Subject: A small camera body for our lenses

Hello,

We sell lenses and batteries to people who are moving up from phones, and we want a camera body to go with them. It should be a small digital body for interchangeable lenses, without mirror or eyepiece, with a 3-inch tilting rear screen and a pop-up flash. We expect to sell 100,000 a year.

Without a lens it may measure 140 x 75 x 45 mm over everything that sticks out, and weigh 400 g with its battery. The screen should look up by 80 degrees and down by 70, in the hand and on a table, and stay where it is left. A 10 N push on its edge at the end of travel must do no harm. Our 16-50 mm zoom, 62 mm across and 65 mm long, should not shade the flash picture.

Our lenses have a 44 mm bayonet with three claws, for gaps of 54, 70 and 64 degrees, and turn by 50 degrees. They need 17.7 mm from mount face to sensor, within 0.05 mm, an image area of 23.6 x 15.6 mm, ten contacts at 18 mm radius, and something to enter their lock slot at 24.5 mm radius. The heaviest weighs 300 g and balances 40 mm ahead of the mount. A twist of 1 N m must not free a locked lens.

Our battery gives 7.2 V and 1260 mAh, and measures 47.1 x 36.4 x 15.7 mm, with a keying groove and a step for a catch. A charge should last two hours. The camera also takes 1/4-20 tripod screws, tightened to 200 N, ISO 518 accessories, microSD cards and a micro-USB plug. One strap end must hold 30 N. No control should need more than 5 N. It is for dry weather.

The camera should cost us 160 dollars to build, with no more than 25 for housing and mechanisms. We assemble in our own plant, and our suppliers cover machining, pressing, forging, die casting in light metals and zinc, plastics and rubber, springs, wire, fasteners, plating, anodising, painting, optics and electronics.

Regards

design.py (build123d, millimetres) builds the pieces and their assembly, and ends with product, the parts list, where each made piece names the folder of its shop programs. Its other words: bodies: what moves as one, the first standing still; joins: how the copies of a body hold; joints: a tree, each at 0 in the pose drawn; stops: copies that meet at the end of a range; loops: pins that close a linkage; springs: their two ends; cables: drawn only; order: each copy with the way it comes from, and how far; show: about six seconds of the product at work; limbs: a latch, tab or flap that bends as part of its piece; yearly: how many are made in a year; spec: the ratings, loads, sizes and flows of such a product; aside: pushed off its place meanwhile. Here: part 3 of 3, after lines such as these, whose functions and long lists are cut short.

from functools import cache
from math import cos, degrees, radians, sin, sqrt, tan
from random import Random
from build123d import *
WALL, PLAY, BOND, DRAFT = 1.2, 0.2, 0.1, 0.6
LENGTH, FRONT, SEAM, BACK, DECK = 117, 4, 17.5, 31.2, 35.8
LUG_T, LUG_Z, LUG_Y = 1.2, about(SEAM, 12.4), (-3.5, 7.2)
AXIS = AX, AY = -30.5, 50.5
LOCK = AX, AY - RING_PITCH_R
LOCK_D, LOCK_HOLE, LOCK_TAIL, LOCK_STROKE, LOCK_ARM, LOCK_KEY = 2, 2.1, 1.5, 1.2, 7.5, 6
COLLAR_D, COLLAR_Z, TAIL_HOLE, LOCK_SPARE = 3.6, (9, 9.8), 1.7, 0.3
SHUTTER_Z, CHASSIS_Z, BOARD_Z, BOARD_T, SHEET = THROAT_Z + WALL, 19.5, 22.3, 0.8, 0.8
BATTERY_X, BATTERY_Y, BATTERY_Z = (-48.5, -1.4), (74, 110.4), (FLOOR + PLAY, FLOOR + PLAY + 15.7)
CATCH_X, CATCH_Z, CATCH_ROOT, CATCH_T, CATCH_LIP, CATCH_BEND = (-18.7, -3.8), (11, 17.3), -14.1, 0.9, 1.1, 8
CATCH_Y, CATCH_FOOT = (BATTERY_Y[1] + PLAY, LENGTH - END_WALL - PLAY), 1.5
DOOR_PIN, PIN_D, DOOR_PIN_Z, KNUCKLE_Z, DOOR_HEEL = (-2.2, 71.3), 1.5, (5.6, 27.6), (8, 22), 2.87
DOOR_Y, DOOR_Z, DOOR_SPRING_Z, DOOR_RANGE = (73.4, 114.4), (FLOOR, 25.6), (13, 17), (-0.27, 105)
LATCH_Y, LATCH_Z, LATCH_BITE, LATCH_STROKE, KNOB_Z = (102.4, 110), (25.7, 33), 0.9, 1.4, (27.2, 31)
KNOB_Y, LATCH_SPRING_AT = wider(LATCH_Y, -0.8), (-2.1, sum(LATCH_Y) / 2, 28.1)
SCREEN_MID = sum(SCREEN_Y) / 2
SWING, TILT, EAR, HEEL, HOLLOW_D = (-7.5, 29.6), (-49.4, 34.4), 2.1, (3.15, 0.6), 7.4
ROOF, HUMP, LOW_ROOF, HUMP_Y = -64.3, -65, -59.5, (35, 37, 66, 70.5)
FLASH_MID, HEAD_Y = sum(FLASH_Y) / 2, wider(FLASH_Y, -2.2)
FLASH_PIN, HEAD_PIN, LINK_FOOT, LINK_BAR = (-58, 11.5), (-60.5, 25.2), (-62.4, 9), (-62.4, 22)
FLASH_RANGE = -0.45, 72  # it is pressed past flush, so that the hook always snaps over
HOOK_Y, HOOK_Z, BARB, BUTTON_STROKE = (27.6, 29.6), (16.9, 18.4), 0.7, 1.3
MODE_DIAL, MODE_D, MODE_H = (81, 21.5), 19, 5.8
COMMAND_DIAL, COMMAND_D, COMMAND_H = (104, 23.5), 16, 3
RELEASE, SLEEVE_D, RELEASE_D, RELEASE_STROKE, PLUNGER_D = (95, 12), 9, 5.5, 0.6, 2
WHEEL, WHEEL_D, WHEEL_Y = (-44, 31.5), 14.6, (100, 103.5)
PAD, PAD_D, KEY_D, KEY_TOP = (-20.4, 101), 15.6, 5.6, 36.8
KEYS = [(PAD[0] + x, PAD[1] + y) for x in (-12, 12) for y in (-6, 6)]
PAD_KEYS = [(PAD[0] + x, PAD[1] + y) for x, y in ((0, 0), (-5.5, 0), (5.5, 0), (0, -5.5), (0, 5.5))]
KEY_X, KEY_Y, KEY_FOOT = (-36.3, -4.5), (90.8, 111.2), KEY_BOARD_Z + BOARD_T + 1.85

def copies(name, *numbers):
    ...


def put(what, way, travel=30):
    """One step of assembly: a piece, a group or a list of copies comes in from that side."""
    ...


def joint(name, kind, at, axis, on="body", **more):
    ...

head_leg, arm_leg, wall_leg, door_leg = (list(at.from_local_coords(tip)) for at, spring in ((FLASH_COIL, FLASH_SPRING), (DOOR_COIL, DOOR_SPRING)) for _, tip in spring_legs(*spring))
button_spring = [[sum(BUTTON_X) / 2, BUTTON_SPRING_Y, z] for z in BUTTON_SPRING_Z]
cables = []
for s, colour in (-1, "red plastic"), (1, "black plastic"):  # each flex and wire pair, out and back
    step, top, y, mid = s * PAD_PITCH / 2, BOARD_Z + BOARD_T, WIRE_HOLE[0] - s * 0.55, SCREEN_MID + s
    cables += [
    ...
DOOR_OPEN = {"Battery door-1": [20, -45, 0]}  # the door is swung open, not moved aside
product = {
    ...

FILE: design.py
    "joins": [[f"{a}-1", f"{b}-1", how] for how, b, some in [
        ("glue", "Front shell", ["Front skin", "Grip", "Lens contacts", "Flash capacitor"]),
        ("glue", "Rear shell", ["Side skin", "Thumb rest", "Speaker"]),
        ("glue", "Image sensor", ["Chassis", "Filter glass", "Sensor gasket"]),
        ("glue", "Display", ["Screen back", "Screen window"]),  # double-sided tape, as under the skins and the liner
        ("glue", "Main board", ["Bay liner"]),
        ("solder", "Main board", ["Battery terminal", "Wheel encoder"]),
        ("solder", "Top board", ["Mode switch", "Dial encoder", "Power switch", "Release switch"]),
        ("press", "Rear shell", ["Port flap"]),  # a fingernail pulls the plug out, and its tether stays in
        ("press", "Flash frame", ["Wire bush"]),
        ("glue", "Lock button", ["Lock pin"]),
        ("glue", "Shoe insert", ["Shoe contact"]),
        ("glue", "Mode dial", ["Dial cap"]),
        ("press", "Flash head", ["Head pin"]),
        ("glue", "Thumb wheel", ["Wheel encoder shaft"]),
        ("snap", "Power switch rotor", ["Power lever"]),
        ("press", "Release button", ["Release switch plunger"]),
    ] for a in some] + [["Dial cap-2", "Command dial-1", "glue"]] + [[a, "Hinge arm-1", "stake"] for a in copies("Stop pin", 1, 2)],
    "joints": [
        # The screen looks 94 degrees up, and 90 less 10 down
        joint("swing", "hinge", [SWING[0], SCREEN_MID, SWING[1]], [0, 1, 0], range=[0, 90], after={"tilt": 10}, holds_by=["Disc spring-1", "Hinge arm-1"]),
        joint("tilt", "hinge", [TILT[0], SCREEN_MID, TILT[1]], [0, -1, 0], "swing", range=[0, 94], holds_by=["Disc spring-3", "Hinge arm-1"]),
        joint("flash button", "slide", button_spring[1], [0, 0, -1], range=[0, BUTTON_STROKE]),
        joint("flash", "hinge", [FLASH_PIN[0], FLASH_MID, FLASH_PIN[1]], [0, -1, 0], range=FLASH_RANGE, after={"flash button": BUTTON_STROKE}, holds_by=["Flash button-1", "Flash plate-1"]),
        joint("flash head", "hinge", [HEAD_PIN[0], FLASH_MID, HEAD_PIN[1]], [0, 1, 0], "flash"),
        joint("flash link", "hinge", [LINK_FOOT[0], FLASH_MID, LINK_FOOT[1]], [0, -1, 0]),
        joint("mode dial", "hinge", [LOW_ROOF, *MODE_DIAL], [-1, 0, 0], holds_by=["Mode switch-1", "Mode switch shaft-1"]),
        joint("command dial", "hinge", [LOW_ROOF, *COMMAND_DIAL], [-1, 0, 0], holds_by=["Dial encoder-1", "Dial encoder shaft-1"]),
        joint("thumb wheel", "hinge", [WHEEL[0], WHEEL_Y[0], WHEEL[1]], [0, 1, 0], holds_by=["Wheel encoder-1", "Wheel encoder shaft-1"]),
        joint("power", "hinge", [LOW_ROOF, *RELEASE], [-1, 0, 0], range=[0, 30], holds_by=["Power switch-1", "Power switch rotor-1"]),
        joint("release", "slide", [LOW_ROOF, *RELEASE], [1, 0, 0], range=[0, RELEASE_STROKE]),
        joint("lens lock", "slide", [*LOCK, 0], [0, 0, -1], range=[-LOCK_SPARE, LOCK_STROKE], lifted=True),
        joint("door latch", "slide", LATCH_SPRING_AT, [0, 0, 1], range=[0, LATCH_STROKE]),
        joint("door", "hinge", [*DOOR_PIN, SEAM], [0, 0, -1], range=DOOR_RANGE, after={"door latch": LATCH_STROKE}, holds_by=["Door latch-1", "Battery door-1"]),
        joint("battery", "slide", [AX, sum(BATTERY_Y) / 2, sum(BATTERY_Z) / 2], [1, 0, 0], range=[0, 50], comes_out=True,
              after={"door latch": LATCH_STROKE, "door": DOOR_RANGE[1], "battery catch": CATCH_BEND}, holds_by=["Battery catch-1", "Battery-1"]),
    ],
    "loops": [{"between": ["flash link", "flash head"], "at": [LINK_BAR[0], FLASH_MID, LINK_BAR[1]], "axis": [0, 1, 0]}],
    "limbs": [
        {"name": "battery catch", "of": "Battery catch-1", "box": [[CATCH_ROOT + 0.6, BATTERY_Y[1] - 2, CATCH_Z[0] - 1], [0, CATCH_Y[1], CATCH_Z[1] + 1]],
         "at": [CATCH_ROOT + 0.6, CATCH_Y[0] + CATCH_T / 2, sum(CATCH_Z) / 2], "axis": [0, 0, 1], "range": [0, CATCH_BEND]},
        *[{"name": f"key {k}", "of": "Key mat-1", "box": [[x - 2.7, y - 2.7, KEY_FOOT - 0.05], [x + 2.7, y + 2.7, KEY_TOP + 1]],
           "at": [x - 2.7, y - 2.7, DECK - WALL], "axis": [0, 1, 0] if y == PAD[1] else [-1, 0, 0], "range": [0, 10]} for k, (x, y) in enumerate(KEYS + PAD_KEYS, 1)],
    ],
    "stops": [{"joint": name, "at": at, "between": [f"{a}-1", f"{b}-1"]} for name, at, a, b in [
        ("swing", 0, "Hinge arm", "Rear shell"), ("swing", 90, "Hinge arm", "Hinge base"),
        ("tilt", 0, "Screen back", "Hinge arm"), ("tilt", 94, "Screen back", "Stop pin"),
        ("flash", FLASH_RANGE[0], "Flash plate", "Flash pin"), ("flash", FLASH_RANGE[1], "Flash arm", "Flash frame"),
        ("door latch", 0, "Door latch", "Base plate"), ("door latch", LATCH_STROKE, "Door latch", "Base plate"),
        ("door", DOOR_RANGE[0], "Battery door", "Front shell"), ("door", DOOR_RANGE[1], "Battery door", "Front shell"),
        ("flash button", 0, "Flash button", "Flash frame"), ("flash button", BUTTON_STROKE, "Flash button", "Flash frame"),
        ("lens lock", -LOCK_SPARE, "Lock pin", "Chassis"), ("lens lock", LOCK_STROKE, "Lock button", "Front shell"),
    ]],
    "springs": [
        {"copy": "Lock spring-1", "from": ["lens lock", [*LOCK, COLLAR_Z[1]]], "to": ["body", [*LOCK, CHASSIS_Z]]},
        {"copy": "Button spring-1", "from": ["body", button_spring[0]], "to": ["flash button", button_spring[1]]},
        {"copy": "Flash spring-1", "from": ["flash", arm_leg], "to": ["flash head", head_leg]},
        {"copy": "Door spring-1", "from": ["body", wall_leg], "to": ["door", door_leg]},
        {"copy": "Latch spring-1", "from": ["door latch", LATCH_SPRING_AT], "to": ["body", [*LATCH_SPRING_AT[:2], DECK - WALL]]},
    ],
    "cables": cables,
    "order": [  # flexes are plugged and wires soldered before each unit is seated, and have no step here
        put("Front shell", "+z"), put("Lens contacts", "-z"), put("Mount spring", "-z"), put("Mount ring", "-z"), put(copies("Mount screw", 1, 2, 3, 4), "-z"),
        put(copies("Strap lug", 1, 2), "-x"), put(copies("Lug screw", 1, 2, 3, 4), "-x"),
        {"group": "flash unit", "steps": [
            put("Flash head", "+x"), put("Flash lamp", "+x"), put("Flash link", "+x"), put("Flash plate", "+x"), put("Flash screw", "+x"),
            {"put": ["Flash spring-1"], "path": [[2, 0, 0], [0, 0, 20]]}, put("Flash arm", "+x"), put("Head pin", "-y"), put("Flash frame", "+x"), put("Flash pin", "-y"), put("Wire bush", "+x")]},
        {"group": "dial board", "steps": [
            put("Top board", "-x"), *[put([f"{n}-1", f"{n} shaft-1"], "-x") for n in ("Mode switch", "Dial encoder")],
            put(["Release switch-1", "Release switch plunger-1"], "-x"), put(["Power switch-1", "Power switch rotor-1"], "-x")]},
        {"group": "top", "steps": [
            put("Top cover", "-x"), put("Hot shoe", "-x"), put("Shoe spring", "+z"), put("Shoe insert", "+z"), put("Shoe contact", "-x"), put(copies("Shoe screw", 1, 2, 3, 4), "-x"),
            put("@flash unit", "+x"), put(copies("Frame screw", 1, 2), "+x"), {"put": ["Flash button-1"], "path": [[0, 0, -1], [20, 0, 0]]}, put("Button spring", "+x"),
            put("@dial board", "+x")]},
        put("@top", "-x"), put("Battery spring", "+z"), put(copies("Cover screw", 1, 2, 3), "+x", 8),
        put(["Mode dial-1", "Command dial-1", "Release button-1"], "-x"), put("Power lever", "-x"), put(copies("Dial screw", 1, 2), "-x"), put(copies("Dial cap", 1, 2), "-x"),
        put("Battery catch", "+z"), put("Catch screw", "+z"),
        {"group": "lock", "steps": [put("Lock button", "+z"), put("Lock pin", "+z")]},
        put("@lock", "+z"), put("Lock spring", "+z"), put("Shutter", "+z"), put(copies("Shutter screw", 1, 2), "+z"),
        put("Flash capacitor", "+z"), put("Tripod socket", "+z"), put(copies("Socket screw", 1, 2), "+z"),
        {"group": "sensor unit", "steps": [put("Chassis", "+z"), put("Image sensor", "-z"), put("Filter glass", "-z"), put("Sensor gasket", "-z")]},
        put(copies("Sensor shim", 1, 2, 3), "+z"), put("@sensor unit", "+z"), put(copies("Chassis screw", 1, 2, 3), "+z"),
        {"group": "wheel", "steps": [put(["Wheel encoder-1", "Wheel encoder shaft-1"], "+z"), put("Thumb wheel", "-y")]},
        {"group": "main unit", "steps": [put("Main board", "+z"), put("Battery terminal", "-z"), put("@wheel", "+z"), put("Bay liner", "-z")]},
        put("@main unit", "+z"), put(copies("Board screw", 1, 2, 3, 4), "+z"),
        put("Door spring", "+z"), put("Battery door", "+x"), put("Door pin", "+z"),
        {"group": "screen", "steps": [
            put("Hinge arm", "+z"), put("Stop pin", "-y"), put(["Stop pin-2"], "+y"), put("Hinge base", "-z"), put("Screen back", "+z"),
            put(copies("Disc spring", 1, 2), "+x"), put(copies("Disc spring", 3, 4), "-x"),
            put(copies("Rivet", 1, 3), "-y"), put(copies("Rivet", 2, 4), "+y"), put("Display", "+z"), put("Screen bezel", "+z"),
            put(copies("Screen screw", 1, 3), "-y"), put(copies("Screen screw", 2, 4), "+y"), put("Screen window", "+z")]},
        {"group": "back", "steps": [
            put("Rear shell", "+z"), put("@screen", "+z"), put(copies("Hinge screw", 1, 2, 3, 4), "-z"),
            put("Key mat", "-z"), put("Key board", "-z"), put(copies("Key screw", 1, 2), "-z"), put("Speaker", "-z")]},
        put("@back", "+z"), put(copies("Case screw", 1, 2), "-y"), put(copies("Case screw", 3, 4), "+y"),
        {"group": "base", "steps": [put("Base plate", "-x"), put("Door latch", "-x"), put("Latch spring", "-x")]},
        put("@base", "+x", 10) | {"aside": DOOR_OPEN}, put(copies("Base screw", 1, 2, 3), "+x"),
        put("Side skin", "-y"), put(["Front skin-1", "Grip-1"], "-z"), put("Thumb rest", "+z"), put("Port flap", "+y"),
        put("Battery", "+x", 55) | {"aside": DOOR_OPEN},
    ],
    "show": [
        {"move": {"power": 30, "mode dial": 90}, "seconds": 0.7},
        {"move": {"tilt": 70}, "seconds": 1},
        {"move": {"swing": 45, "command dial": 60, "thumb wheel": 90}, "seconds": 1},
        {"move": {"flash button": BUTTON_STROKE}, "seconds": 0.3},
        {"move": {"flash": FLASH_RANGE[1]}, "seconds": 0.4},
        {"move": {"flash button": 0, "release": RELEASE_STROKE}, "seconds": 0.4},
        {"light": True, "seconds": 0.6},
        {"move": {"release": 0, "swing": 0}, "seconds": 0.8},
        {"move": {"tilt": 0}, "seconds": 0.8},
    ],
    "spec": {"size": [66.5, LENGTH - 2 * LUG_Y[0], 39], "grams": 330, "volts": 7.2, "watts": 2.5, "run_hours": 2, "mates": [["Tripod socket-1", "1/4-20"]]},
}
